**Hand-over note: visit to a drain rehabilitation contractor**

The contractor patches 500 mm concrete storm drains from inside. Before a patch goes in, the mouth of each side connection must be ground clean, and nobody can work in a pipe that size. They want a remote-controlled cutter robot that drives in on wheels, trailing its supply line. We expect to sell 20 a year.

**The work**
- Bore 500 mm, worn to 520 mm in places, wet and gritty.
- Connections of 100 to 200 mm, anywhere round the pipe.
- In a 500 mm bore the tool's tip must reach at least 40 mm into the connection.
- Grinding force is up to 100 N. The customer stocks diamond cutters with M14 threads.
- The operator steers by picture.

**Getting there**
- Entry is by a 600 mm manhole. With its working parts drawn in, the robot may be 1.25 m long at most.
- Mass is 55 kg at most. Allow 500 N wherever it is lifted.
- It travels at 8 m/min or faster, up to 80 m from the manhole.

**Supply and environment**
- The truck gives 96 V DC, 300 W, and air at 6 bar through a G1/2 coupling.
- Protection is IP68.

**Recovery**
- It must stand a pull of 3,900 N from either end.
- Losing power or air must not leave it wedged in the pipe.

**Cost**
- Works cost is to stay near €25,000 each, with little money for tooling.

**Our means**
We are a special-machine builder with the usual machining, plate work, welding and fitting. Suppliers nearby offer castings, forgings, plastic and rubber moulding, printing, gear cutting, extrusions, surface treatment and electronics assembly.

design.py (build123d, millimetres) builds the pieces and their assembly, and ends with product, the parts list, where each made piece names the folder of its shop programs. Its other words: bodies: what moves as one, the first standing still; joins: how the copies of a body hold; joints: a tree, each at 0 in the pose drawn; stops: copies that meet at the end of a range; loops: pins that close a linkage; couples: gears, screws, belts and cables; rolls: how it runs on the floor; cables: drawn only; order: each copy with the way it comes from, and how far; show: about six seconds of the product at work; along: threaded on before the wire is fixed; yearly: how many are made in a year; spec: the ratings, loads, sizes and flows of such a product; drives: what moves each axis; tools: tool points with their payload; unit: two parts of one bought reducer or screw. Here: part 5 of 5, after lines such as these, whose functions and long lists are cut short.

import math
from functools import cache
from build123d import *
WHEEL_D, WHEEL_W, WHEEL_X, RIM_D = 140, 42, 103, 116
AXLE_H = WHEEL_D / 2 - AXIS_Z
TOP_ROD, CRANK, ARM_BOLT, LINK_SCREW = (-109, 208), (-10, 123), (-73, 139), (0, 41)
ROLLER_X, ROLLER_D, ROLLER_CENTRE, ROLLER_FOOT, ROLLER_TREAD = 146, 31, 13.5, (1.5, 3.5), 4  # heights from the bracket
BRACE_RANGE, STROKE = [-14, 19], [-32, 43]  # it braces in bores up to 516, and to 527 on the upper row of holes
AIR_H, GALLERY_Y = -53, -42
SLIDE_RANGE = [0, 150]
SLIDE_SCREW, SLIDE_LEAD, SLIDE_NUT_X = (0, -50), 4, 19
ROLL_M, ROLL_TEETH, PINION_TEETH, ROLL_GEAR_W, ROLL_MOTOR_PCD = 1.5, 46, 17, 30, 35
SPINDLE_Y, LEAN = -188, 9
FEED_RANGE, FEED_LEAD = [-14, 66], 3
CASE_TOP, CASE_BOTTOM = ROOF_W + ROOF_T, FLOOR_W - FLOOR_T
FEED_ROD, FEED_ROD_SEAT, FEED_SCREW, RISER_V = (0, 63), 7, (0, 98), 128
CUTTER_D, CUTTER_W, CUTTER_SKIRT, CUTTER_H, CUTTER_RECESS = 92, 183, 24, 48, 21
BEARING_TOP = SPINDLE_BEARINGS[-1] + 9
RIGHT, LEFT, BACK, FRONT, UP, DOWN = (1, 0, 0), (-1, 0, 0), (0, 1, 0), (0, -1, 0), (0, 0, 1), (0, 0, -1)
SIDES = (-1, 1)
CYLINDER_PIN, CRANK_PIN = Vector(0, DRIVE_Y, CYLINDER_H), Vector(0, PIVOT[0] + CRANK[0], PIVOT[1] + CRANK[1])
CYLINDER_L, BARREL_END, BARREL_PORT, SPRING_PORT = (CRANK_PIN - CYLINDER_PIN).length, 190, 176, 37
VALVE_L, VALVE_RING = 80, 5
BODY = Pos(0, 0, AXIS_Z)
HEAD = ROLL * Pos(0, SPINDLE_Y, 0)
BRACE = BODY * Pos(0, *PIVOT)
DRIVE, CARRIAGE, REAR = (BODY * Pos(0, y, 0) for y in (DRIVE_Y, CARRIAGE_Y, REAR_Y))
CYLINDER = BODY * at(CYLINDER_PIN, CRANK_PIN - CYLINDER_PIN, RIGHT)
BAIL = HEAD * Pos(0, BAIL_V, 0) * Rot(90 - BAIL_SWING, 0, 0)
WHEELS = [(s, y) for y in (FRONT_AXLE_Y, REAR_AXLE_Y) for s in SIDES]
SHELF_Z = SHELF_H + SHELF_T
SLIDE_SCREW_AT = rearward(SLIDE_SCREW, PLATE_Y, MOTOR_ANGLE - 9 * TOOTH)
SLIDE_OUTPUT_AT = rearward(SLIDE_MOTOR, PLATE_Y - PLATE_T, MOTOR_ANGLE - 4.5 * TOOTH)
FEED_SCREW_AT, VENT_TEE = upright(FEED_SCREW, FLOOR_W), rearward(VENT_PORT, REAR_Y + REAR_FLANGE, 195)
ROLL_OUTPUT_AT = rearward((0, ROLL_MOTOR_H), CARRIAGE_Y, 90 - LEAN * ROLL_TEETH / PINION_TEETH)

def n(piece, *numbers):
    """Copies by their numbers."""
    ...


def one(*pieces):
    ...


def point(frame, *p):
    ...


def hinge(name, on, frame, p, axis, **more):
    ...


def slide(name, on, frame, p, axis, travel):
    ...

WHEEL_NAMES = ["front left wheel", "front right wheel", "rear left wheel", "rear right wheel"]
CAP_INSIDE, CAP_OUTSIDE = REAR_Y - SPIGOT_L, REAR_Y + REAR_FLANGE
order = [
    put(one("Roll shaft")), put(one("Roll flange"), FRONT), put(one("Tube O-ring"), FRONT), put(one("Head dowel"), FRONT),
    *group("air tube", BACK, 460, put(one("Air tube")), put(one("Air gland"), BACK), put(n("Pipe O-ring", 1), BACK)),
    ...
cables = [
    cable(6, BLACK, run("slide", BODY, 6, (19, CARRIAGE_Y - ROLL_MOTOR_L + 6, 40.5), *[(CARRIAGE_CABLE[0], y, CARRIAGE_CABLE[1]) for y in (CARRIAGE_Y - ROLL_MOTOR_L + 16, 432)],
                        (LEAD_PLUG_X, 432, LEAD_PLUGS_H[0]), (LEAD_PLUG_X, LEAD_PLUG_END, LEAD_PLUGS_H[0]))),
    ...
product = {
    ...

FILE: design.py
    "joints": [
        hinge("travel", "frame", DRIVE, (0, 0, 0), RIGHT),
        *[hinge(name, "frame", BODY, (s * (WHEEL_X + WHEEL_W / 2), y, AXLE_H), RIGHT) for name, (s, y) in zip(WHEEL_NAMES, WHEELS)],
        hinge("brace", "frame", BRACE, (0, 0, 0), RIGHT, range=BRACE_RANGE),
        *[hinge(name, "brace", BRACE, (s * ROLLER_X, TOP_ROD[0], SHELF_Z), UP) for name, s in zip(("left roller", "right roller"), SIDES)],
        hinge("cylinder", "frame", BODY, CYLINDER_PIN, RIGHT),
        slide("piston", "cylinder", CYLINDER, (0, 0, BARREL_END), UP, STROKE),
        slide("slide", "frame", CARRIAGE, (0, 0, 0), FRONT, SLIDE_RANGE),
        hinge("slide screw", "frame", SLIDE_SCREW_AT, (0, 0, 0), DOWN), hinge("slide output", "frame", SLIDE_OUTPUT_AT, (0, 0, 0), DOWN),
        hinge("swivel", "slide", CARRIAGE, (0, 0, 0), BACK),  # the roll axis: endless, by the slip ring and the air gland
        hinge("roll output", "slide", ROLL_OUTPUT_AT, (0, 0, 0), UP),
        slide("feed", "swivel", HEAD, (0, 0, 0), UP, FEED_RANGE),
        hinge("feed screw", "swivel", FEED_SCREW_AT, (0, 0, 0), UP),
        hinge("spindle", "feed", HEAD, (0, 0, BEARING_TOP), UP),
        hinge("bail", "swivel", BAIL, (0, 0, 0), RIGHT, slack=True, holds_by="load")],  # the rope draws it forward
    "stops": [{"joint": "slide", "at": SLIDE_RANGE[0], "between": one("Slide carriage", "Rod stop")}, {"joint": "slide", "at": SLIDE_RANGE[1], "between": one("Slide carriage", "Screw plate")},
              *[{"joint": "feed", "at": end, "between": one("Feed carriage", "Feed case")} for end in FEED_RANGE]],
    "loops": [{"between": ["piston", "brace"], "at": point(BODY, *CRANK_PIN), "axis": list(RIGHT)}],
    "couples": [
        *[{"follows": WHEEL_NAMES[k + 1], "drive": "travel", "between": n("Wheel sprocket", k) + n("Drive sprocket", k), "belt": f"Chain-{k}"} for k in (1, 2)],
        {"follows": "slide screw", "drive": "slide", "ratio": -360 / SLIDE_LEAD, "between": one("Slide screw", "Slide nut"), "unit": True},
        {"follows": "slide output", "drive": "slide screw", "ratio": -1, "between": n("Screw gear", 2, 1)},
        {"follows": "roll output", "drive": "swivel", "ratio": -ROLL_TEETH / PINION_TEETH, "between": one("Roll pinion", "Roll gear")},
        {"follows": "feed screw", "drive": "feed", "ratio": -360 / FEED_LEAD, "between": one("Feed screw", "Feed nut"), "unit": True}],
    "drives": [
        {"joint": "travel", "by": one("Travel motor", "Travel output"), "rated": 14, "peak": 19, "speed": 205, "brake": True},
        {"joint": "brace", "by": one("Cylinder barrel", "Cylinder rod"), "rated": 100, "peak": 100, "speed": 5},
        {"joint": "slide", "by": one("Slide motor", "Slide output"), "rated": 500, "peak": 600, "speed": 30},
        {"joint": "swivel", "by": one("Roll motor", "Roll output"), "rated": 50, "peak": 70, "speed": 24, "brake": True},
        {"joint": "feed", "by": one("Feed motor", "Feed output"), "rated": 300, "peak": 530, "speed": 15},
        {"joint": "spindle", "by": one("Air motor", "Air rotor"), "rated": 2, "peak": 4, "speed": 4300 * 6}],
    "tools": [{"on": "Cutter-1", "at": point(HEAD, 0, 0, CUTTER_W + CUTTER_H), "payload_kg": 10}],
    "rolls": {"along": list(FRONT), "wheels": [[name, f"Tyre-{k}"] for k, name in enumerate(WHEEL_NAMES, 1)], "driven_by": WHEEL_NAMES[2]},
    "cables": cables,
    "order": order,
    "show": [
        {"move": {"brace": 16, "feed": -12, "swivel": LEAN}, "seconds": 0.7},
        {"move": {"travel": 150}, "seconds": 1},
        {"move": {"brace": 0, "slide": 60}, "seconds": 0.8},
        {"move": {"feed": 55, "spindle": 1080}, "seconds": 0.9},
        {"move": {"swivel": LEAN + 35, "slide": 100, "spindle": 2160}, "seconds": 0.8, "steady": True},
        {"move": {"swivel": LEAN, "slide": 140, "spindle": 3240}, "seconds": 0.7, "steady": True},
        {"move": {"swivel": LEAN - 35, "slide": 100, "spindle": 4320}, "seconds": 0.7, "steady": True},
        {"move": {"swivel": 0, "slide": 0, "feed": 0, "spindle": 5400}, "seconds": 1}],
    "spec": {"grams": 45000, "volts": 96, "watts": 300, "ip": 68,
             "flows": [{"of": "air", "bar": 6, "in": point(BODY, 0, CAP_INSIDE - VALVE_L, AIR_H), "out": point(HEAD, 0, RISER_V, CASE_TOP + 18), "bore": 8}],
             "loads": [{"on": "Towing eye-1", "newtons": 3900, "way": list(BACK)}, {"on": "Bail block-1", "newtons": 3900, "way": list(FRONT)},
                       {"on": "Cutter-1", "newtons": 100, "way": list(BACK)},
                       *[{"on": c, "newtons": 500, "way": list(UP)} for c in one("Handle rod", "Lifting eye")]]}}
